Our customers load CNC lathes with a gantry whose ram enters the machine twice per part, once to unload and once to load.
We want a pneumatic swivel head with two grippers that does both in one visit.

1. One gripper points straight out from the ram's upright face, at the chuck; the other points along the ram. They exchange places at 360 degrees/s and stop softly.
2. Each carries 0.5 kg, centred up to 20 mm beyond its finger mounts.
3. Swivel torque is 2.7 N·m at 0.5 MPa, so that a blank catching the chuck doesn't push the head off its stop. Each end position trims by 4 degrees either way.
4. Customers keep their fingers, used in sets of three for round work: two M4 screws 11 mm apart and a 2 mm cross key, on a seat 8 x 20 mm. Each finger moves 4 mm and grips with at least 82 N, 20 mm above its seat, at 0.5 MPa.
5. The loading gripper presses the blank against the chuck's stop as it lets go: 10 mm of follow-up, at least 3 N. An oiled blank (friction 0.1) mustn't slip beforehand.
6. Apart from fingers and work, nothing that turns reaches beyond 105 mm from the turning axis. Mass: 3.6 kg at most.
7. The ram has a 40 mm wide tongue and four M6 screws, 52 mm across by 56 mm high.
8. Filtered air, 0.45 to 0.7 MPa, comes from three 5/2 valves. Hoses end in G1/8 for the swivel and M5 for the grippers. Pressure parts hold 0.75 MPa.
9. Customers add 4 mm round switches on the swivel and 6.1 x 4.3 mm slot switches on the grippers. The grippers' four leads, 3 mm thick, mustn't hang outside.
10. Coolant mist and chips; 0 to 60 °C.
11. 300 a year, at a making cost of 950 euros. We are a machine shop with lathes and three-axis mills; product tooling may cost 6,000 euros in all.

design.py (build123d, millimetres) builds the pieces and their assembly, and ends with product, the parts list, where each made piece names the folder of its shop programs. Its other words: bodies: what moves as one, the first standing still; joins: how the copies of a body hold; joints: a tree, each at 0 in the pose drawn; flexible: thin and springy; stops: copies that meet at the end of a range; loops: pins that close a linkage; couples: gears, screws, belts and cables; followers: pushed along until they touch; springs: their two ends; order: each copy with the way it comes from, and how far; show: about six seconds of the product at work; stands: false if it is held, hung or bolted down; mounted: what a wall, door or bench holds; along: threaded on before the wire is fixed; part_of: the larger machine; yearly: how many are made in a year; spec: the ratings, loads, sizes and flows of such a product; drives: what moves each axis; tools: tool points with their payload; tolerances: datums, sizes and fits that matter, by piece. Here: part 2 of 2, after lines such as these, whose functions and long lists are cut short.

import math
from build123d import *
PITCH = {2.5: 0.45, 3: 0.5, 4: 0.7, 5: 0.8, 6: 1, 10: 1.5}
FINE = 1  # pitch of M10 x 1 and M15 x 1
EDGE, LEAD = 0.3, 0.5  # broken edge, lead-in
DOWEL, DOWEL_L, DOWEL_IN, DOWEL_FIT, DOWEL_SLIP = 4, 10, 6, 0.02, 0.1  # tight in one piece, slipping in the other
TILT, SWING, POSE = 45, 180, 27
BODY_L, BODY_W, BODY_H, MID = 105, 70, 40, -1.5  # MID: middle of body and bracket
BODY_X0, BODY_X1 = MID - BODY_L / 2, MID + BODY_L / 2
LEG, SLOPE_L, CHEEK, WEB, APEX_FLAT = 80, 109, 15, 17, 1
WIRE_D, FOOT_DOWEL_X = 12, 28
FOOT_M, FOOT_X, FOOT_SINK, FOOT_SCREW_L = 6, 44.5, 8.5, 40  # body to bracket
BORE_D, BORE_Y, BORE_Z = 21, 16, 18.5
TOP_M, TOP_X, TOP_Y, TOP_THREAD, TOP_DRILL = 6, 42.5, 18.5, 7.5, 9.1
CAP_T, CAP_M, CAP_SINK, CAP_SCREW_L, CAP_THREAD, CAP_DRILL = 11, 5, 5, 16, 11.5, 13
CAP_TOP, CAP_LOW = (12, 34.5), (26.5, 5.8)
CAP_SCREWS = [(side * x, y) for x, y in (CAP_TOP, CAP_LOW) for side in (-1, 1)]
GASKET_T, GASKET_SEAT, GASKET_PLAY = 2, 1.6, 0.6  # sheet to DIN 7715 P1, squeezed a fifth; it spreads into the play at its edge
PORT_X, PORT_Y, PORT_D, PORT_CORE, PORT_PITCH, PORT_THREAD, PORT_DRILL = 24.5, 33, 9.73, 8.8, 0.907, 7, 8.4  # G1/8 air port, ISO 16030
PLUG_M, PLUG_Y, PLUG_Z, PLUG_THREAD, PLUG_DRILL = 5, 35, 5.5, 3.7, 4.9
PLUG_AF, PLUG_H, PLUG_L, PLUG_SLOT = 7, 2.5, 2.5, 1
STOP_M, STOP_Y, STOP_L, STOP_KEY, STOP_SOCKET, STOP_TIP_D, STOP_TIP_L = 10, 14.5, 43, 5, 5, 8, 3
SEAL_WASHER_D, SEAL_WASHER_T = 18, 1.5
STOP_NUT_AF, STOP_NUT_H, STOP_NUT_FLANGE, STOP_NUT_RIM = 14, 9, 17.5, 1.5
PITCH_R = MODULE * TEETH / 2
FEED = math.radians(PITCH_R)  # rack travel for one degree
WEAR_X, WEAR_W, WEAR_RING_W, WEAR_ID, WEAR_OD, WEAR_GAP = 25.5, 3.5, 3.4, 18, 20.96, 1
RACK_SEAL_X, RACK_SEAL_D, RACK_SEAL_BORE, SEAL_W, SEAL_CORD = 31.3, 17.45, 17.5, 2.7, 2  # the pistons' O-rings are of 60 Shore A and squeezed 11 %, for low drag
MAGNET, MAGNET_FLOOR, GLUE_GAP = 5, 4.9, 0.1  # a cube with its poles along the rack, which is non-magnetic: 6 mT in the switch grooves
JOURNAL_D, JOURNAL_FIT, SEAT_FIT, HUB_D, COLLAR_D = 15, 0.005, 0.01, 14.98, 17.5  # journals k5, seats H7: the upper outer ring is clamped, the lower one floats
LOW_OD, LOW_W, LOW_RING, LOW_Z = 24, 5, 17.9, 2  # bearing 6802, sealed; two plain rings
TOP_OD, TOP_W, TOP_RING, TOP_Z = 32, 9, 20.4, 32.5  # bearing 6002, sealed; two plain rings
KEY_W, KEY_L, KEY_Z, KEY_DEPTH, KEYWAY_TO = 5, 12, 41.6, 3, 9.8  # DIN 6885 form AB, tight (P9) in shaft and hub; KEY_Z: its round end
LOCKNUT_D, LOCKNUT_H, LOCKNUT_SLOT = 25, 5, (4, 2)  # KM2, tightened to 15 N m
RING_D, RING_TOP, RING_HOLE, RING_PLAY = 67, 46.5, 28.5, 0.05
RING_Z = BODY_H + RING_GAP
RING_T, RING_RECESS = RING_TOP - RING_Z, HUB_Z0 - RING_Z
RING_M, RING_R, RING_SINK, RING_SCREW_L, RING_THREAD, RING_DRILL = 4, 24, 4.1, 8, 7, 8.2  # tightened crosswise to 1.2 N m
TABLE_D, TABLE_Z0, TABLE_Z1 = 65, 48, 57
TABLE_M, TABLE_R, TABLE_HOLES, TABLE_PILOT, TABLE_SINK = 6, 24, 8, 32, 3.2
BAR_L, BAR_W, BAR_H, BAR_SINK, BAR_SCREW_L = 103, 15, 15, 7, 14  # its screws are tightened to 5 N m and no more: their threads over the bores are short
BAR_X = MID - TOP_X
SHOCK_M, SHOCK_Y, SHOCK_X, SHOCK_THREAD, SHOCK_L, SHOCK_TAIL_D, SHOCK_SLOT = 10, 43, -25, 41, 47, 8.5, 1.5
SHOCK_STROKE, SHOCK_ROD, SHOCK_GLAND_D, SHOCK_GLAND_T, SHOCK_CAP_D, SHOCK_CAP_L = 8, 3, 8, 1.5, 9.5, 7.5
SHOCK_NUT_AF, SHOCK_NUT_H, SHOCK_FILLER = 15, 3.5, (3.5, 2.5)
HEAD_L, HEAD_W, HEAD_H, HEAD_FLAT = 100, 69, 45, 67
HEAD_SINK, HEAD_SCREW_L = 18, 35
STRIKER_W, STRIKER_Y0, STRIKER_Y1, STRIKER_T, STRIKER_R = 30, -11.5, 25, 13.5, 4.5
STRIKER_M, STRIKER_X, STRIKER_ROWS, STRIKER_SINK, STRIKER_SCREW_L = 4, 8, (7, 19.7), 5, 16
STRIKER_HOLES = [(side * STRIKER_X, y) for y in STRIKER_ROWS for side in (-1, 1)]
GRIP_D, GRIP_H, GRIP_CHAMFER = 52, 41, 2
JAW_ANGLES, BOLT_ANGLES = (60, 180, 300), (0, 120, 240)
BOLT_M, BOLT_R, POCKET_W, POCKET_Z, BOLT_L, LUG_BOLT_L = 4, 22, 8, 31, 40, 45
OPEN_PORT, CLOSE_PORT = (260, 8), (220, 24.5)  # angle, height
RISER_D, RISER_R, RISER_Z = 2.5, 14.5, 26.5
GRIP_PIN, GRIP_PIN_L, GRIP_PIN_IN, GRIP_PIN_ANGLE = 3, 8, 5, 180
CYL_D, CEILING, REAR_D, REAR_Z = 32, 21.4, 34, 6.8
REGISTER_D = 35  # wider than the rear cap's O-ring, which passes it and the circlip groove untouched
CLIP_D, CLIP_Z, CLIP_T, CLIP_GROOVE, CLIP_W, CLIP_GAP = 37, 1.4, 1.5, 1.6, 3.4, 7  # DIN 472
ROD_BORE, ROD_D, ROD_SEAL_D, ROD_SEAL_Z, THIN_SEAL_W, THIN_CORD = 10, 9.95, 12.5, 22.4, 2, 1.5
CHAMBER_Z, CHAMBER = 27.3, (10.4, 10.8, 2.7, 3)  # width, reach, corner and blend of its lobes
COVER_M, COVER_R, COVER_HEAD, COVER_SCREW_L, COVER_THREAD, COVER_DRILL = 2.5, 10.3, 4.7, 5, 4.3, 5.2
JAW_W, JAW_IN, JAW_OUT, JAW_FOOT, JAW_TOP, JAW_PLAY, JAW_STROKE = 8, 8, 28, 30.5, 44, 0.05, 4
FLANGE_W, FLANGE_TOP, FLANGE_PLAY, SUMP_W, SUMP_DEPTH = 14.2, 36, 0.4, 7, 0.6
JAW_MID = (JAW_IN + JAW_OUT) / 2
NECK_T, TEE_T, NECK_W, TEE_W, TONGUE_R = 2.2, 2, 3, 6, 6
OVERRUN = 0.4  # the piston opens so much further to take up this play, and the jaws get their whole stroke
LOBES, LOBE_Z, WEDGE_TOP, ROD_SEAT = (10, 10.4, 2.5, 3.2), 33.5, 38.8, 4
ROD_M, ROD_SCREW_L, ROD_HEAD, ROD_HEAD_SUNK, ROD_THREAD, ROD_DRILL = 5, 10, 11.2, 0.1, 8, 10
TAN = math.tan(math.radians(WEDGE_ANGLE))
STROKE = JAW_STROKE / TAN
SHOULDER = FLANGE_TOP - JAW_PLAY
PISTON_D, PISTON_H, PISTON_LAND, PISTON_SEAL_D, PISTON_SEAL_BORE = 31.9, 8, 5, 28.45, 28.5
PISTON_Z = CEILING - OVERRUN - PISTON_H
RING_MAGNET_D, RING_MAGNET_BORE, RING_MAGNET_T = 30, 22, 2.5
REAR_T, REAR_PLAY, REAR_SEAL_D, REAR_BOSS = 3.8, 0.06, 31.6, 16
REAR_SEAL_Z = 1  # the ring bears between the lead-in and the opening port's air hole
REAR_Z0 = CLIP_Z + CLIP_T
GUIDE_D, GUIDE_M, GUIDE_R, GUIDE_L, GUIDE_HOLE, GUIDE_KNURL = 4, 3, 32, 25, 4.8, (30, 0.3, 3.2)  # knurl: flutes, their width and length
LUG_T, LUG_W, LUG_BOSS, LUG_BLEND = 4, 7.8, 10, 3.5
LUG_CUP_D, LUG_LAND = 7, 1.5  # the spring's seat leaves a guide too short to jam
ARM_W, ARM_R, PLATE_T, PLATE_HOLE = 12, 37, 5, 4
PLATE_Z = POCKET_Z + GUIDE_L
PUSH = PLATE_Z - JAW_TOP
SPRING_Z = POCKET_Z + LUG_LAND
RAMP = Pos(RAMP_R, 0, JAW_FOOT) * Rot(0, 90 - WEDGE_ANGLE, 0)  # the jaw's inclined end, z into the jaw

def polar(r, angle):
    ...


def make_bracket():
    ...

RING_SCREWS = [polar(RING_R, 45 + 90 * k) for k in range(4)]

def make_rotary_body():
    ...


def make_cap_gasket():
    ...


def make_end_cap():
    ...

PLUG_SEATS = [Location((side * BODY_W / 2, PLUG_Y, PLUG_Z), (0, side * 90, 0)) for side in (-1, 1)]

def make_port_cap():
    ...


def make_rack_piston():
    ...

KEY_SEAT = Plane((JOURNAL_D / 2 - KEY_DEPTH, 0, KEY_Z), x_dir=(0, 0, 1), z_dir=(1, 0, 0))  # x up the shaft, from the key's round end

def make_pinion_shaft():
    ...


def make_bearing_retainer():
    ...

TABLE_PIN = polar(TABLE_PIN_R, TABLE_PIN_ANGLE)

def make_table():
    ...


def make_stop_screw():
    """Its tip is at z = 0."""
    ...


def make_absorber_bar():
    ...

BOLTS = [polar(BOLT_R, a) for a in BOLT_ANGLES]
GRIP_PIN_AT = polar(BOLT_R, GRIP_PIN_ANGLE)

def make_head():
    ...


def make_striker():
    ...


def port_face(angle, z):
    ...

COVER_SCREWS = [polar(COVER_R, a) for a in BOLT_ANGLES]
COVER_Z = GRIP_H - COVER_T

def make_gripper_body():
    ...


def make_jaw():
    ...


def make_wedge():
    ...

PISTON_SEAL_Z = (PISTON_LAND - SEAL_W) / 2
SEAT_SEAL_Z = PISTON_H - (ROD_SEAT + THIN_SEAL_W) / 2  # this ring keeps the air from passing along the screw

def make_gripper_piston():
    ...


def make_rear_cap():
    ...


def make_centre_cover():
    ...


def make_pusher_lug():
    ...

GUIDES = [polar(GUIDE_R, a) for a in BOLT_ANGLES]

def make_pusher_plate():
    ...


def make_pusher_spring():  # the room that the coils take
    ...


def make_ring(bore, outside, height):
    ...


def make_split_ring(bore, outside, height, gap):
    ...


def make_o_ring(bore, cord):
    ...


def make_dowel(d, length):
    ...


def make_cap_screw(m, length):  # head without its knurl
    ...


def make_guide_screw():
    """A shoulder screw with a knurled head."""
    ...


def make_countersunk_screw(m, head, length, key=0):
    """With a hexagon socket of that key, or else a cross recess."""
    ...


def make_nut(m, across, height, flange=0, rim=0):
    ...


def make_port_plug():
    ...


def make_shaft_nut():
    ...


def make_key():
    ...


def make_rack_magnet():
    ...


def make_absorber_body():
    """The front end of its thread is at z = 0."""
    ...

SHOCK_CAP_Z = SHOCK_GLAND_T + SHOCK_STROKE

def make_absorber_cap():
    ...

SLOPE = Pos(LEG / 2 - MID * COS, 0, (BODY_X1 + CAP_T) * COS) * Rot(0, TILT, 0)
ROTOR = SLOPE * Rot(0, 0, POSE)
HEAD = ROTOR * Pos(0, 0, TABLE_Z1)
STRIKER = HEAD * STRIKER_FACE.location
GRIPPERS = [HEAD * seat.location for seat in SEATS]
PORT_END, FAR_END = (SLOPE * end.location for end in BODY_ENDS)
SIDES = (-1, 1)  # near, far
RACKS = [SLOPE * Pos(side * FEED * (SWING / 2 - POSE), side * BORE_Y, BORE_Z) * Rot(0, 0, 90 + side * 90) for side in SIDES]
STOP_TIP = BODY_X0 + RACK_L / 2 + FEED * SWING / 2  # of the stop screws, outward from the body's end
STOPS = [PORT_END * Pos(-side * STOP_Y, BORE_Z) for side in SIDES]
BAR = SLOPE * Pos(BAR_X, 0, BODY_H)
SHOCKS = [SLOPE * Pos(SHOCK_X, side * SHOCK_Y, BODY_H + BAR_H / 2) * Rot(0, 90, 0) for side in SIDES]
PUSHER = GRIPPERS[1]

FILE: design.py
FLIP, ALONG = Rot(180, 0, 0), Rot(0, 90, 0)
REAR_SEAL_BORE = REAR_SEAL_D - 0.1

if __name__ == "__main__":
    rack, gasket, stop_screw = make_rack_piston(), make_cap_gasket(), make_stop_screw()
    gripper_body, jaw, wedge, piston = make_gripper_body(), make_jaw(), make_wedge(), make_gripper_piston()
    rear_cap, cover, lug, spring = make_rear_cap(), make_centre_cover(), make_pusher_lug(), make_pusher_spring()
    dowel, gripper_dowel = make_dowel(DOWEL, DOWEL_L), make_dowel(GRIP_PIN, GRIP_PIN_L)
    foot_screw, cap_screw = make_cap_screw(FOOT_M, FOOT_SCREW_L), make_cap_screw(CAP_M, CAP_SCREW_L)
    ring_screw, bar_screw = make_cap_screw(RING_M, RING_SCREW_L), make_cap_screw(TOP_M, BAR_SCREW_L)
    head_screw, striker_screw = make_cap_screw(TABLE_M, HEAD_SCREW_L), make_cap_screw(STRIKER_M, STRIKER_SCREW_L)
    bolt, lug_bolt, guide = make_cap_screw(BOLT_M, BOLT_L), make_cap_screw(BOLT_M, LUG_BOLT_L), make_guide_screw()
    cover_screw, rod_screw = make_countersunk_screw(COVER_M, COVER_HEAD, COVER_SCREW_L), make_countersunk_screw(ROD_M, ROD_HEAD, ROD_SCREW_L, 3)
    rack_seal, piston_seal = make_o_ring(RACK_SEAL_BORE, SEAL_CORD), make_o_ring(PISTON_SEAL_BORE, SEAL_CORD)
    rod_seal, rear_seal = make_o_ring(ROD_BORE, THIN_CORD), make_o_ring(REAR_SEAL_BORE, THIN_CORD)
    wear_ring, circlip = make_split_ring(WEAR_ID, WEAR_OD, WEAR_RING_W, WEAR_GAP), make_split_ring(CLIP_D - 2 * CLIP_W, CLIP_D, CLIP_T, CLIP_GAP)
    magnet, ring_magnet = make_rack_magnet(), make_ring(RING_MAGNET_BORE, RING_MAGNET_D, RING_MAGNET_T)
    plug, seal_washer = make_port_plug(), make_ring(STOP_M, SEAL_WASHER_D, SEAL_WASHER_T)
    stop_nut, shock_nut = make_nut(STOP_M, STOP_NUT_AF, STOP_NUT_H, STOP_NUT_FLANGE, STOP_NUT_RIM), make_nut(SHOCK_M, SHOCK_NUT_AF, SHOCK_NUT_H)
    shock_body, shock_gland, shock_cap = make_absorber_body(), make_ring(SHOCK_ROD + JAW_PLAY, SHOCK_GLAND_D, SHOCK_GLAND_T), make_absorber_cap()
    shock_rod = make_ring(0, SHOCK_ROD, 1.5 * SHOCK_STROKE + SHOCK_CAP_Z + SHOCK_CAP_L / 2)
    assembly = Compound(children=[
        SLOPE * make_bracket(),  # Bracket-1
        SLOPE * make_rotary_body(),  # Rotary body-1
        *[SLOPE * Pos(side * FOOT_DOWEL_X, 0, -DOWEL_IN) * dowel for side in SIDES],  # Dowel
        *[SLOPE * Pos(MID + side * FOOT_X, 0, BODY_H - FOOT_SINK) * foot_screw for side in SIDES],  # Body screw
        PORT_END * make_port_cap(),  # Port cap-1
        FAR_END * make_end_cap(),  # End cap-1
        *[end * Pos(0, 0, GASKET_SEAT - GASKET_T) * gasket for end in (PORT_END, FAR_END)],  # Cap gasket
        *[end * Pos(x, y, CAP_T - CAP_SINK) * cap_screw for end in (PORT_END, FAR_END) for x, y in CAP_SCREWS],  # Cap screw
        *[PORT_END * seat * Rot(0, 0, 15) * plug for seat in PLUG_SEATS],  # Port plug
        *[place * Pos(0, 0, STOP_TIP) * stop_screw for place in STOPS],  # Stop screw
        *[place * Pos(0, 0, CAP_T) * seal_washer for place in STOPS],  # Sealing washer
        *[place * Pos(0, 0, CAP_T + SEAL_WASHER_T) * Rot(0, 0, 15) * stop_nut for place in STOPS],  # Stop nut
        *[place * rack for place in RACKS],  # Rack piston
        *[place * Pos(end * (RACK_SEAL_X + SEAL_W / 2), 0) * ALONG * rack_seal for place in RACKS for end in SIDES],  # Rack seal
        *[place * Pos(end * (WEAR_X + WEAR_W / 2) - WEAR_RING_W / 2, 0) * ALONG * wear_ring for place in RACKS for end in SIDES],  # Wear ring
        *[place * Pos(0, -MAGNET_FLOOR) * Rot(90, 0, 0) * magnet for place in RACKS],  # Rack magnet
        ROTOR * make_pinion_shaft(),  # Pinion shaft-1
        SLOPE * Pos(0, 0, LOW_Z) * make_ring(LOW_RING + 0.1, LOW_OD, LOW_W),  # Lower bearing outer ring-1
        SLOPE * Pos(0, 0, LOW_Z) * make_ring(JOURNAL_D, LOW_RING, LOW_W),  # Lower bearing inner ring-1
        SLOPE * Pos(0, 0, TOP_Z) * make_ring(TOP_RING + 0.1, TOP_OD, TOP_W),  # Upper bearing outer ring-1
        SLOPE * Pos(0, 0, TOP_Z) * make_ring(JOURNAL_D, TOP_RING, TOP_W),  # Upper bearing inner ring-1
        SLOPE * Pos(0, 0, RING_Z) * make_bearing_retainer(),  # Bearing retainer-1
        *[SLOPE * Pos(x, y, RING_TOP - RING_SINK) * ring_screw for x, y in RING_SCREWS],  # Retainer screw
        ROTOR * KEY_SEAT.location * make_key(),  # Key-1
        ROTOR * make_table(),  # Table-1
        ROTOR * Pos(0, 0, TABLE_Z1 - TABLE_SINK) * make_shaft_nut(),  # Shaft nut with thread lock-1
        HEAD * Pos(*TABLE_PIN, -DOWEL_IN) * dowel,  # Dowel-3
        BAR * make_absorber_bar(),  # Absorber bar-1
        *[BAR * Pos(0, side * TOP_Y, BAR_H - BAR_SINK) * bar_screw for side in SIDES],  # Bar screw
        *[place * shock_body for place in SHOCKS],  # Absorber body
        *[place * shock_gland for place in SHOCKS],  # Absorber gland
        *[place * Pos(0, 0, -1.5 * SHOCK_STROKE) * shock_rod for place in SHOCKS],  # Absorber rod
        *[place * Pos(0, 0, SHOCK_CAP_Z) * shock_cap for place in SHOCKS],  # Absorber cap
        *[place * Pos(0, 0, BAR_X - SHOCK_X + end * BAR_W / 2) * Rot(90 - end * 90, 0, 0) * shock_nut for place in SHOCKS for end in SIDES],  # Absorber nut
        HEAD * make_head(),  # Head-1
        *[HEAD * Pos(0, side * TABLE_R, HEAD_H - HEAD_SINK) * head_screw for side in SIDES],  # Head screw
        STRIKER * make_striker(),  # Striker-1
        *[STRIKER * Pos(x, y, STRIKER_T - STRIKER_SINK) * striker_screw for x, y in STRIKER_HOLES],  # Striker screw
        *[place * Pos(*GRIP_PIN_AT, -GRIP_PIN_IN) * gripper_dowel for place in GRIPPERS],  # Gripper dowel
        *[place * gripper_body for place in GRIPPERS],  # Gripper body
        *[place * Rot(0, 0, a) * jaw for place in GRIPPERS for a in JAW_ANGLES],  # Jaw
        *[place * wedge for place in GRIPPERS],  # Wedge
        *[place * Pos(0, 0, ROD_SEAL_Z + THIN_SEAL_W / 2) * rod_seal for place in GRIPPERS],  # Rod seal
        *[place * Pos(0, 0, PISTON_Z) * piston for place in GRIPPERS],  # Gripper piston
        *[place * Pos(0, 0, PISTON_Z + PISTON_LAND / 2) * piston_seal for place in GRIPPERS],  # Piston seal
        *[place * Pos(0, 0, PISTON_Z + SEAT_SEAL_Z + THIN_SEAL_W / 2) * rod_seal for place in GRIPPERS],  # Rod seat seal
        *[place * Pos(0, 0, PISTON_Z + PISTON_LAND) * ring_magnet for place in GRIPPERS],  # Piston magnet
        *[place * Pos(0, 0, PISTON_Z + ROD_HEAD_SUNK) * FLIP * rod_screw for place in GRIPPERS],  # Piston screw with thread lock
        *[place * Pos(0, 0, REAR_Z0) * rear_cap for place in GRIPPERS],  # Rear cap
        *[place * Pos(0, 0, REAR_Z0 + REAR_SEAL_Z + THIN_SEAL_W / 2) * rear_seal for place in GRIPPERS],  # Rear cap seal
        *[place * Pos(0, 0, CLIP_Z) * circlip for place in GRIPPERS],  # Circlip
        *[place * Pos(0, 0, COVER_Z) * cover for place in GRIPPERS],  # Centre cover
        *[place * Pos(x, y, GRIP_H) * cover_screw for place in GRIPPERS for x, y in COVER_SCREWS],  # Cover screw
        *[GRIPPERS[0] * Pos(x, y, POCKET_Z) * bolt for x, y in BOLTS],  # Gripper screw
        *[PUSHER * Pos(x, y, POCKET_Z + LUG_T) * lug_bolt for x, y in BOLTS],  # Lug screw
        *[PUSHER * Rot(0, 0, a) * Pos(BOLT_R, 0, POCKET_Z) * lug for a in BOLT_ANGLES],  # Pusher lug
        *[PUSHER * Pos(x, y, POCKET_Z) * FLIP * guide for x, y in GUIDES],  # Guide screw with thread lock
        *[PUSHER * Pos(x, y, SPRING_Z) * spring for x, y in GUIDES],  # Pusher spring
        PUSHER * Pos(0, 0, PLATE_Z) * make_pusher_plate(),  # Pusher plate-1
    ])


def at(place, x=0, y=0, z=0):
    return list((place * Pos(x, y, z)).position)


def way(place, x=0, y=0, z=1):
    return list((place * Pos(x, y, z)).position - place.position)


def copies(name, *numbers):
    return [f"{name}-{n}" for n in numbers]


def made(folder, material, finish, **more):
    return {"folder": folder, "material": material, "finish": finish, **more}


def thread(male, d, pitch, start, end):
    return {"male": male, "d": d, "pitch": pitch, "from": list(start), "to": list(end)}


def put(names, place=None, direction=(0, 0, 1), travel=60, **more):
    step = {"put": [names] if isinstance(names, str) else names, **more}
    return step if place is None else {**step, "from": way(place, *direction), "travel": travel}


def rack_steps(k):
    """No seal may cross the pinion's window: the rack goes in without its leading seal, and is pushed out at the far end to take it."""
    place, n, ends = RACKS[k], k + 1, ((2 * k + 1, (-1, 0, 0)), (2 * k + 2, (1, 0, 0)))
    (trailing, back), (leading, _) = ends[::1 - 2 * k]
    parts = [f"Rack piston-{n}", f"Rack magnet-{n}", *copies("Wear ring", 2 * k + 1, 2 * k + 2), f"Rack seal-{trailing}"]
    out = BODY_X1 - RACK_SEAL_X - SIDES[k] * FEED * (SWING / 2 - POSE)
    return [{"group": f"rack {n}", "steps": [put(parts[0]), put(parts[1], place, (0, -1, 0), 10), *[put(f"Wear ring-{j}", place, end, 15) for j, end in ends], put(parts[-1], place, back, 15)]},
            put(f"@rack {n}", SLOPE, UPHILL, 110), put(f"Rack seal-{leading}", SLOPE, DOWNHILL, aside={part: way(SLOPE, out, 0, 0) for part in parts})]


def gripper_steps(k):
    # A spacer holds the wedge 2.7 above its place, and each jaw is slid in until its incline meets a lobe, which puts its T under the slot.
    place, n, below = GRIPPERS[k], k + 1, (0, 0, -1)
    return [put(f"Gripper body-{n}"), put(f"Rod seal-{n}", place, below, 30), put(f"Wedge-{n}", place, travel=30),
            *[put(f"Jaw-{3 * k + j + 1}", place, (*polar(1, a), 0), 30, aside={f"Wedge-{n}": way(place, z=JAW_TOP - LOBE_Z)}) for j, a in enumerate(JAW_ANGLES)],
            {"group": f"piston {n}", "steps": [put(f"Gripper piston-{n}"), *[put(f"{name}-{n}", place, travel=10) for name in ("Piston magnet", "Rod seat seal")], put(f"Piston seal-{n}", place, below, 10)]},
            put(f"@piston {n}", place, below, 30), put(f"Piston screw with thread lock-{n}", place, below, 30),
            {"group": f"rear cap {n}", "steps": [put(f"Rear cap-{n}"), put(f"Rear cap seal-{n}", place, travel=10)]},
            put(f"@rear cap {n}", place, below, 15), put(f"Circlip-{n}", place, below, 10),
            put(f"Centre cover-{n}", place, travel=10), put(copies("Cover screw", 3 * k + 1, 3 * k + 2, 3 * k + 3), place, travel=15)]


def guide_faces(width, top, shoulders):
    """A point on the flanks, shoulders and foot of a jaw's T-guide, which runs with 0.01 to 0.09 of play."""
    wing = (JAW_W + FLANGE_W) / 4
    return [*[(JAW_MID, side * width / 2, COVER_Z) for side in SIDES], *[(JAW_MID, side * wing, top) for side in shoulders], (JAW_MID, wing, JAW_FOOT)]


def air(port, chamber):
    return {"of": "air", "bar": TOP_BAR, "in": port, "out": chamber, "bore": 1.5}


def absorber(n):
    return [f"Absorber {part}-{n}" for part in ("body", "gland", "rod", "cap")]


def absorber_steps(n):
    """The cap is too wide for the nuts' thread, so both nuts go on from the tail."""
    return [{"group": f"absorber {n}", "steps": [put(absorber(n)), put(f"Absorber nut-{2 * n}", SLOPE, UPHILL)]},
            put(f"@absorber {n}", SLOPE, DOWNHILL), put(f"Absorber nut-{2 * n - 1}", SLOPE, UPHILL)]


ALUMINIUM, EXTRUDED, SILVER, CAP_PAINT = "aluminium 6061-T6", "aluminium 6063-T6", "anodised aluminium", "#5f5a57 paint"
ABSORBER = f"hydraulic shock absorber M10x1, {SHOCK_STROKE} mm stroke, spring return, for at least 1 J a stroke"
AIR, TOP_BAR, PROOF_BAR = 0.5, 7, 7.5  # working pressure in MPa; highest supply and limit in bar
GRIP_FORCE = 82  # N at each jaw, at least, 20 above its top
SWIVEL_TORQUE = round(0.88 * 2 * AIR * math.pi * BORE_D ** 2 / 4 * PITCH_R / 1000, 1)  # after seal and tooth friction
PISTON_FORCE = round(AIR * math.pi * (CYL_D ** 2 - ROD_BORE ** 2) / 4)  # closing, before seal friction
LETTERS = "AB"
JAWS = [(k, f"jaw {LETTERS[k]}{j + 1}", f"Jaw-{3 * k + j + 1}", GRIPPERS[k] * Rot(0, 0, a)) for k in (0, 1) for j, a in enumerate(JAW_ANGLES)]
UPHILL, DOWNHILL = (-1, 0, 0), (1, 0, 0)

# Supply: filtered air at 0.45 to 0.7 MPa from three 5/2 valves on the loader: two G1/8 ports for the swivel, two M5 ports on each gripper.
# Bores, seals, teeth, wedges, jaw guides and the pusher's screws are greased at assembly: lithium grease with PTFE, NLGI 2.
# The head is sold without hoses, cables or switches; its magnets work the six switches that the user slides into the grooves.
# In the box: four pilot-operated check valves with hand vents, for the hoses to both swivel ports and to each gripper's closing port.
product = {
    "name": "Pneumatic twin-gripper swivel head",
    "yearly": 300,
    "pieces": {
        "Bracket": made("bracket", ALUMINIUM, SILVER),
        "Rotary body": made("rotary_body", EXTRUDED, SILVER),
        "Port cap": made("port_cap", ALUMINIUM, CAP_PAINT, threads=[thread(False, STOP_M, FINE, (side * STOP_Y, BORE_Z, GASKET_SEAT), (side * STOP_Y, BORE_Z, CAP_T)) for side in SIDES]),
        "End cap": made("end_cap", ALUMINIUM, CAP_PAINT),
        "Cap gasket": made("cap_gasket", "rubber NBR", "black rubber"),
        "Stop screw": made("stop_screw", "steel C45", "nickel", threads=[thread(True, STOP_M, FINE, (0, 0, STOP_TIP_L), (0, 0, STOP_L))]),
        "Rack piston": made("rack_piston", "stainless steel 303", "stainless steel"),
        "Pinion shaft": made("pinion_shaft", "alloy steel 42CrMo4", "steel"),
        "Bearing retainer": made("bearing_retainer", ALUMINIUM, SILVER),
        "Table": made("table", ALUMINIUM, SILVER),
        "Absorber bar": made("absorber_bar", ALUMINIUM, SILVER),
        "Head": made("head", ALUMINIUM, SILVER),
        "Striker": made("striker", "steel C45", "nickel"),
        "Gripper body": made("gripper_body", EXTRUDED, SILVER),
        "Jaw": made("jaw", "case-hardening steel 16MnCr5", "blackened steel"),
        "Wedge": made("wedge", "case-hardening steel 16MnCr5", "blackened steel"),
        "Gripper piston": made("gripper_piston", ALUMINIUM, SILVER),
        "Rear cap": made("rear_cap", ALUMINIUM, SILVER),
        "Centre cover": made("centre_cover", "stainless steel 304", "stainless steel"),
        "Pusher lug": made("pusher_lug", "stainless steel 304", "stainless steel"),
        "Pusher plate": made("pusher_plate", ALUMINIUM, SILVER),
        "Pusher spring": made("pusher_spring", "spring steel", "blackened steel"),
        "Dowel": {"bought": f"ISO2338 {DOWEL}x{DOWEL_L}"},
        "Gripper dowel": {"bought": f"ISO2338 {GRIP_PIN}x{GRIP_PIN_L}"},
        **{name: {"bought": f"ISO4762 M{m}x{length}", "finish": finish} for name, m, length, finish in (
            ("Body screw", FOOT_M, FOOT_SCREW_L, "blackened steel"), ("Cap screw", CAP_M, CAP_SCREW_L, "stainless steel"),
            ("Retainer screw", RING_M, RING_SCREW_L, "blackened steel"), ("Bar screw", TOP_M, BAR_SCREW_L, "blackened steel"),
            ("Head screw", TABLE_M, HEAD_SCREW_L, "blackened steel"), ("Striker screw", STRIKER_M, STRIKER_SCREW_L, "blackened steel"),
            ("Gripper screw", BOLT_M, BOLT_L, "blackened steel"), ("Lug screw", BOLT_M, LUG_BOLT_L, "blackened steel"))},
        "Guide screw with thread lock": {"bought": f"socket shoulder screw {GUIDE_D} x {GUIDE_L}, M{GUIDE_M}", "material": "stainless steel 420", "finish": "stainless steel",
                                         "threads": [thread(True, GUIDE_M, PITCH[GUIDE_M], (0, 0, -GUIDE_L), (0, 0, -GUIDE_L - PLATE_T))]},
        "Piston screw with thread lock": {"bought": f"ISO10642 M{ROD_M}x{ROD_SCREW_L}"},
        "Cover screw": {"bought": f"ISO 7046 countersunk cross-head screw M{COVER_M} x {COVER_SCREW_L}", "material": "stainless steel 304", "finish": "stainless steel",
                        "threads": [thread(True, COVER_M, PITCH[COVER_M], (0, 0, (COVER_M - COVER_HEAD) / 2), (0, 0, -COVER_SCREW_L))]},
        "Port plug": {"bought": "blanking plug M5 with sealing face, slotted hexagon head", "material": "brass C360", "finish": "nickel", "threads": [thread(True, PLUG_M, PITCH[PLUG_M], (0, 0, 0), (0, 0, -PLUG_L))]},
        "Sealing washer": {"bought": "thread-sealing washer M10, steel with a bonded NBR lip", "material": "mild steel S235", "finish": "zinc steel"},  # drawn without its lip
        "Stop nut": {"bought": "flange nut M10x1", "material": "mild steel S235", "finish": "nickel", "threads": [thread(False, STOP_M, FINE, (0, 0, 0), (0, 0, STOP_NUT_H))]},
        "Shaft nut with thread lock": {"bought": "lock nut KM2 M15x1", "material": "steel C45", "finish": "steel", "threads": [thread(False, JOURNAL_D, FINE, (0, 0, 0), (0, 0, LOCKNUT_H))]},
        "Key": {"bought": f"parallel key DIN 6885 AB {KEY_W}x{KEY_W}x{KEY_L}", "material": "steel C45", "finish": "steel"},
        **{f"{where} bearing {ring} ring": {"bought": f"BEARING {size}"} for where, size in (("Lower", 6802), ("Upper", 6002)) for ring in ("outer", "inner")},
        **{name: {"bought": f"ORING {bore:g}x{cord}", "material": "rubber NBR"} for name, bore, cord in (
            ("Rack seal", RACK_SEAL_BORE, SEAL_CORD), ("Piston seal", PISTON_SEAL_BORE, SEAL_CORD),
            ("Rod seal", ROD_BORE, THIN_CORD), ("Rod seat seal", ROD_BORE, THIN_CORD), ("Rear cap seal", REAR_SEAL_BORE, THIN_CORD))},
        "Wear ring": {"bought": "split piston wear ring 21 x 18 x 3.4", "material": "acetal (POM)", "finish": "white plastic", "flexible": True},
        "Rack magnet": {"bought": f"NdFeB cube magnet {MAGNET} mm, N42", "finish": "nickel", "grams": 1},
        "Piston magnet": {"bought": "bonded ring magnet 30 x 22 x 2.5", "finish": "dark grey plastic", "grams": 4},
        "Circlip": {"bought": f"circlip DIN 472 {REGISTER_D} x {CLIP_T}", "material": "spring steel", "finish": "blackened steel", "flexible": True},  # drawn without its eyes for the pliers
        "Absorber body": {"bought": ABSORBER, "material": "steel C45", "finish": "blackened steel", "grams": 19, "threads": [thread(True, SHOCK_M, FINE, (0, 0, 0), (0, 0, -SHOCK_THREAD))]},
        "Absorber gland": {"bought": ABSORBER, "material": "stainless steel 304", "finish": "stainless steel"},
        "Absorber rod": {"bought": ABSORBER, "material": "steel C45", "finish": "chrome"},
        "Absorber cap": {"bought": ABSORBER, "material": "acetal (POM)", "finish": "#dcdcd0 plastic"},
        "Absorber nut": {"bought": "thin lock nut M10x1", "material": "mild steel S235", "finish": "blackened steel", "threads": [thread(False, SHOCK_M, FINE, (0, 0, 0), (0, 0, SHOCK_NUT_H))]},
    },
    "bodies": {
        "frame": ["Bracket-1", "Rotary body-1"],
        "head": ["Pinion shaft-1", "Lower bearing inner ring-1", "Upper bearing inner ring-1", "Key-1", "Table-1", "Shaft nut with thread lock-1", "Dowel-3", "Head-1", "Striker-1",
                 *copies("Striker screw", 1, 2, 3, 4), *copies("Cover screw", *range(1, 7)),
                 *[c for name in ("Head screw", "Gripper dowel", "Gripper body", "Rod seal", "Rear cap", "Rear cap seal", "Circlip", "Centre cover") for c in copies(name, 1, 2)],
                 *[c for name in ("Gripper screw", "Lug screw", "Pusher lug", "Pusher spring") for c in copies(name, 1, 2, 3)]],
        **{f"rack {n}": [f"Rack piston-{n}", f"Rack magnet-{n}", *copies("Rack seal", 2 * n - 1, 2 * n), *copies("Wear ring", 2 * n - 1, 2 * n)] for n in (1, 2)},
        **{f"absorber rod {n}": absorber(n)[2:] for n in (1, 2)},
        **{f"piston {LETTERS[k]}": [f"{name}-{k + 1}" for name in ("Gripper piston", "Wedge", "Piston seal", "Rod seat seal", "Piston magnet", "Piston screw with thread lock")] for k in (0, 1)},
        **{name: [copy] for _, name, copy, _ in JAWS},
        "pusher": ["Pusher plate-1", *copies("Guide screw with thread lock", 1, 2, 3)],
    },
    "joins": [
        ["Dowel-1", "Bracket-1", "press"], ["Dowel-2", "Bracket-1", "press"], ["Dowel-3", "Table-1", "press"],
        ["Lower bearing inner ring-1", "Pinion shaft-1", "press"], ["Upper bearing inner ring-1", "Pinion shaft-1", "press"],
        *[join for n in (1, 2) for join in ([f"Gripper dowel-{n}", "Head-1", "press"], [f"Rack magnet-{n}", f"Rack piston-{n}", "glue"], [f"Piston magnet-{n}", f"Gripper piston-{n}", "glue"])],
    ],
    "joints": [
        {"name": "swivel", "type": "hinge", "on": "frame", "moves": "head", "at": at(SLOPE, z=TOP_Z), "axis": way(SLOPE), "range": [-POSE, SWING - POSE]},
        *[{"name": f"rack {k + 1}", "type": "slide", "on": "frame", "moves": f"rack {k + 1}", "at": at(place), "axis": way(place, *DOWNHILL),
           "range": [-FEED * POSE, FEED * (SWING - POSE)]} for k, place in enumerate(RACKS)],
        *[{"name": f"absorber {k + 1}", "type": "slide", "on": "frame", "moves": f"absorber rod {k + 1}", "at": at(place), "axis": way(place), "range": [-SHOCK_STROKE, 0]} for k, place in enumerate(SHOCKS)],
        *[{"name": f"grip {LETTERS[k]}", "type": "slide", "on": "head", "moves": f"piston {LETTERS[k]}", "at": at(place, z=CEILING), "axis": way(place, z=-1), "range": [-OVERRUN, STROKE]} for k, place in enumerate(GRIPPERS)],
        *[{"name": name, "type": "slide", "on": "head", "moves": name, "at": at(place, JAW_MID, 0, FLANGE_TOP), "axis": way(place, -1, 0, 0), "range": [-OVERRUN * TAN, JAW_STROKE]} for _, name, _, place in JAWS],
        {"name": "pusher", "type": "slide", "on": "head", "moves": "pusher", "at": at(PUSHER, z=POCKET_Z + LUG_LAND / 2), "axis": way(PUSHER, z=-1), "range": [0, PUSH]},
    ],
    "stops": [
        {"joint": "swivel", "at": -POSE, "between": ["Rack piston-1", "Stop screw-1"]},
        {"joint": "swivel", "at": SWING - POSE, "between": ["Rack piston-2", "Stop screw-2"]},
        *[{"joint": f"grip {LETTERS[k]}", "at": end, "between": [f"Gripper piston-{k + 1}", f"{name}-{k + 1}"]} for k in (0, 1) for end, name in ((-OVERRUN, "Gripper body"), (STROKE, "Rear cap"))],
        {"joint": "pusher", "at": 0, "between": ["Guide screw with thread lock-1", "Pusher lug-1"]},  # all three heads stop it
        {"joint": "pusher", "at": PUSH, "between": ["Pusher plate-1", "Jaw-4"]},  # it lands on all three jaws
    ],
    "couples": [{"follows": f"rack {n}", "drive": "swivel", "ratio": FEED, "between": [f"Rack piston-{n}", "Pinion shaft-1"]} for n in (1, 2)],
    "loops": [{"type": "slot", "between": [f"piston {LETTERS[k]}", name], "at": at(place * RAMP, -NECK_T, 0, -NECK_T - TEE_T / 2), "axis": way(place, 0, 1, 0), "along": way(place * RAMP, 1, 0, 0)} for k, name, _, place in JAWS],
    "followers": [{"joint": f"absorber {n}", "between": [f"Absorber cap-{n}", "Striker-1"], "toward": 1} for n in (1, 2)],
    "springs": [{"copy": f"Pusher spring-{k + 1}", "from": ["head", at(PUSHER, x, y, SPRING_Z)], "to": ["pusher", at(PUSHER, x, y, PLATE_Z)]} for k, (x, y) in enumerate(GUIDES)],
    "drives": [
        {"joint": "swivel", "by": ["Rotary body-1", "Rack piston-1"], "rated": SWIVEL_TORQUE, "peak": round(1.4 * SWIVEL_TORQUE, 1), "speed": 360},
        *[{"joint": f"grip {LETTERS[k]}", "by": [f"Gripper body-{k + 1}", f"Gripper piston-{k + 1}"], "rated": PISTON_FORCE, "peak": round(1.4 * PISTON_FORCE), "speed": 50} for k in (0, 1)],
    ],
    "tools": [{"on": f"Gripper body-{k + 1}", "at": at(place, z=JAW_TOP), "payload_kg": 0.5} for k, place in enumerate(GRIPPERS)],  # the work is held by the user's fingers on the jaws

    "order": [  # every screw but the stop screws is set with removable thread lock
        put("Bracket-1"), put(copies("Dowel", 1, 2), SLOPE, travel=15),
        {"group": "rotary cylinder", "steps": [
            put("Rotary body-1"), *rack_steps(0), *rack_steps(1),
            {"group": "pinion", "steps": [put("Pinion shaft-1"), put(["Upper bearing outer ring-1", "Upper bearing inner ring-1"], SLOPE)]},
            put("@pinion", SLOPE),  # the racks are pinned at mid-stroke, and the keyseat points square across the body
            put("Bearing retainer-1", SLOPE), put(copies("Retainer screw", 1, 2, 3, 4), SLOPE),
            put(["Lower bearing outer ring-1", "Lower bearing inner ring-1"], SLOPE, (0, 0, -1), 15),  # pressed by its inner ring up to the collar, with the shaft's end on an anvil
            put("Key-1", SLOPE, travel=25), put("Table-1", SLOPE), put("Shaft nut with thread lock-1", SLOPE), put("Dowel-3", SLOPE),
            put("Cap gasket-1", PORT_END), put("Port cap-1", PORT_END), put(copies("Cap screw", 1, 2, 3, 4), PORT_END),
            put("Cap gasket-2", FAR_END), put("End cap-1", FAR_END), put(copies("Cap screw", 5, 6, 7, 8), FAR_END),
            *[put(f"Port plug-{k + 1}", PORT_END * seat, travel=15) for k, seat in enumerate(PLUG_SEATS)],
            *[put(copies(name, 1, 2), PORT_END) for name in ("Stop screw", "Sealing washer", "Stop nut")]]},
        put("@rotary cylinder", SLOPE), put(copies("Body screw", 1, 2), SLOPE),
        {"group": "bar", "steps": [put("Absorber bar-1"), *absorber_steps(1), *absorber_steps(2)]},
        put("@bar", SLOPE), put(copies("Bar screw", 1, 2), SLOPE),
        {"group": "head", "steps": [put("Head-1"), *[put(f"Gripper dowel-{k + 1}", place, travel=15) for k, place in enumerate(GRIPPERS)],
                                    put("Striker-1", STRIKER), put(copies("Striker screw", 1, 2, 3, 4), STRIKER)]},
        put("@head", SLOPE), put(copies("Head screw", 1, 2), SLOPE),
        *[step for k, place in enumerate(GRIPPERS) for step in ({"group": f"gripper {k + 1}", "steps": gripper_steps(k)}, put(f"@gripper {k + 1}", place))],
        put(copies("Gripper screw", 1, 2, 3), GRIPPERS[0]),
        {"group": "pusher", "steps": [
            put("Pusher plate-1"), put(copies("Pusher spring", 1, 2, 3), PUSHER, (0, 0, -1)),
            *[step for n in (1, 2, 3) for step in ({"group": f"lug {n}", "steps": [put(f"Pusher lug-{n}"), put(f"Lug screw-{n}", PUSHER)]}, put(f"@lug {n}", PUSHER, (0, 0, -1)))],
            put(copies("Guide screw with thread lock", 1, 2, 3), PUSHER, (0, 0, -1))]},
        put("@pusher", PUSHER),  # the plate holds the lugs in line while a ball-end driver tightens their screws, at 23 degrees past its arms
    ],
    "show": [
        {"move": {"swivel": -POSE}, "seconds": 0.5},
        {"move": {"pusher": 8}, "seconds": 0.6},
        {"move": {"grip B": STROKE}, "seconds": 0.5},
        {"move": {"grip A": STROKE}, "seconds": 0.5},
        {"move": {"swivel": SWING - POSE}, "seconds": 1.4},
        {"move": {"grip B": 0}, "seconds": 0.5},
        {"move": {"pusher": 0}, "seconds": 0.4},
        {"move": {"grip A": 0}, "seconds": 0.5},
        {"move": {"swivel": 0}, "seconds": 1.2},
    ],
    "tolerances": {  # sizes hold after coating
        "Bracket": {"general": "ISO 2768-mK", "features": [{"at": [MID, side * (BODY_W / 2 - CHEEK), -2 * WEB], "place": 0.025} for side in SIDES]},
        "Rotary body": {"general": "ISO 2768-mK", "datums": [[MID, TOP_Y, 0], [0, 0, TOP_Z + TOP_W / 2]], "features": [
            *[{"at": [TOP_X, side * BORE_Y, BORE_Z], "d": BORE_D, "size": "H8", "ra": 0.4} for side in SIDES],
            *[{"at": [d / 2, 0, z], "size": "JS7", "position": 0.03} for d, z in ((LOW_OD + SEAT_FIT, LOW_Z + LOW_W / 2), (TOP_OD + SEAT_FIT, TOP_Z + TOP_W / 2))],
            *[{"at": [x, y, z], "place": 0.03} for x, y, z in ((RING_HOLE / 2, 0, TOP_Z), (0, RING_R, BODY_H))]]},
        "Pinion shaft": {"general": "ISO 2768-mK", "features": [{"at": [-(JOURNAL_D + JOURNAL_FIT) / 2, 0, z], "size": "js5"} for z in (LOW_Z + LOW_W / 2, TOP_Z + TOP_W / 2)]},
        "Bearing retainer": {"general": "ISO 2768-mK", "datums": [[RING_R, 0, 0]], "features": [{"at": [(RING_HOLE + TOP_OD) / 4, 0, RING_RECESS], "place": 0.03}]},
        **{cap: {"general": "ISO 2768-mK", "datums": [[0, CAP_TOP[1], 0]], "features": [{"at": [BORE_Y, BORE_Z + BORE_D / 2, GASKET_SEAT], "place": 0.03}]} for cap in ("Port cap", "End cap")},
        "Rack piston": {"general": "ISO 2768-mK", "features": [{"at": [end * (x + w / 2), 0, d / 2], "size": size} for end in SIDES for d, x, w, size in (
            (RACK_SEAL_D, RACK_SEAL_X, SEAL_W, "js9"), (WEAR_ID, WEAR_X, WEAR_W, "h9"))]},
        "Gripper piston": {"general": "ISO 2768-mK", "features": [{"at": [PISTON_SEAL_D / 2, 0, PISTON_LAND / 2], "size": "js9"}, {"at": [PISTON_D / 2, 0, PISTON_SEAL_Z / 2], "size": "h8"}]},
        "Table": {"general": "ISO 2768-mK", "features": [{"at": [-JOURNAL_D / 2, 0, TABLE_Z0], "size": "H7"}]},
        "Gripper body": {"general": "ISO 2768-mK", "datums": [[0, BOLT_R, 0], [REGISTER_D / 2, 0, CLIP_Z - LEAD]], "features": [
            *[{"at": [0, d / 2, z], "size": "H8", "ra": 0.4} for d, z in ((CYL_D, PISTON_Z), (ROD_BORE, CHAMBER_Z - 1))],
            *[{"at": at(Rot(0, 0, a), *face), "place": 0.015, "ra": 0.8} for a in JAW_ANGLES for face in guide_faces(JAW_W, FLANGE_TOP, [1])]]},  # neighbouring slots share a shoulder
        "Jaw": {"general": "ISO 2768-mK", "features": [{"at": list(face), "place": 0.005, "ra": 0.4} for face in guide_faces(JAW_W - JAW_PLAY, SHOULDER, SIDES)]},
    },
    "stands": False,
    "mounted": ["Bracket-1"],
    "part_of": "gantry loader of a CNC lathe",
    "spec": {
        "grams": 3200,
        "size": [200, None, 170],
        "celsius": [0, 60],
        "work": [{"drive": f"grip {letter}", "by": "fluid", "out": f"jaw {letter}1", "travel": JAW_STROKE, "newtons": GRIP_FORCE, "rated": PISTON_FORCE} for letter in LETTERS],
        "loads": [{"in": name, "bar": PROOF_BAR} for name in ("Rotary body-1", "Gripper body-1", "Gripper body-2")],
        "mates": [["Port cap-1", "G1/8"], ["Gripper body-1", "M5"], ["Jaw-1", "M4"], ["Bracket-1", "M6"], ["Bracket-1", "M10"]],
        "flows": [  # each swivel port feeds the near end of its own bore and the far end of the other; "out" is the chamber
            *[air(at(PORT_END, side * PORT_X, PORT_Y, CAP_T - 1), at(FAR_END, side * BORE_Y, BORE_Z, -1)) for side in SIDES],
            *[air(at(place * port_face(*port).location, z=-1), at(place, *polar(RISER_R, port[0]), z)) for place in GRIPPERS for port, z in ((OPEN_PORT, OPEN_PORT[1]), (CLOSE_PORT, CEILING + 1))],
        ],
    },
}
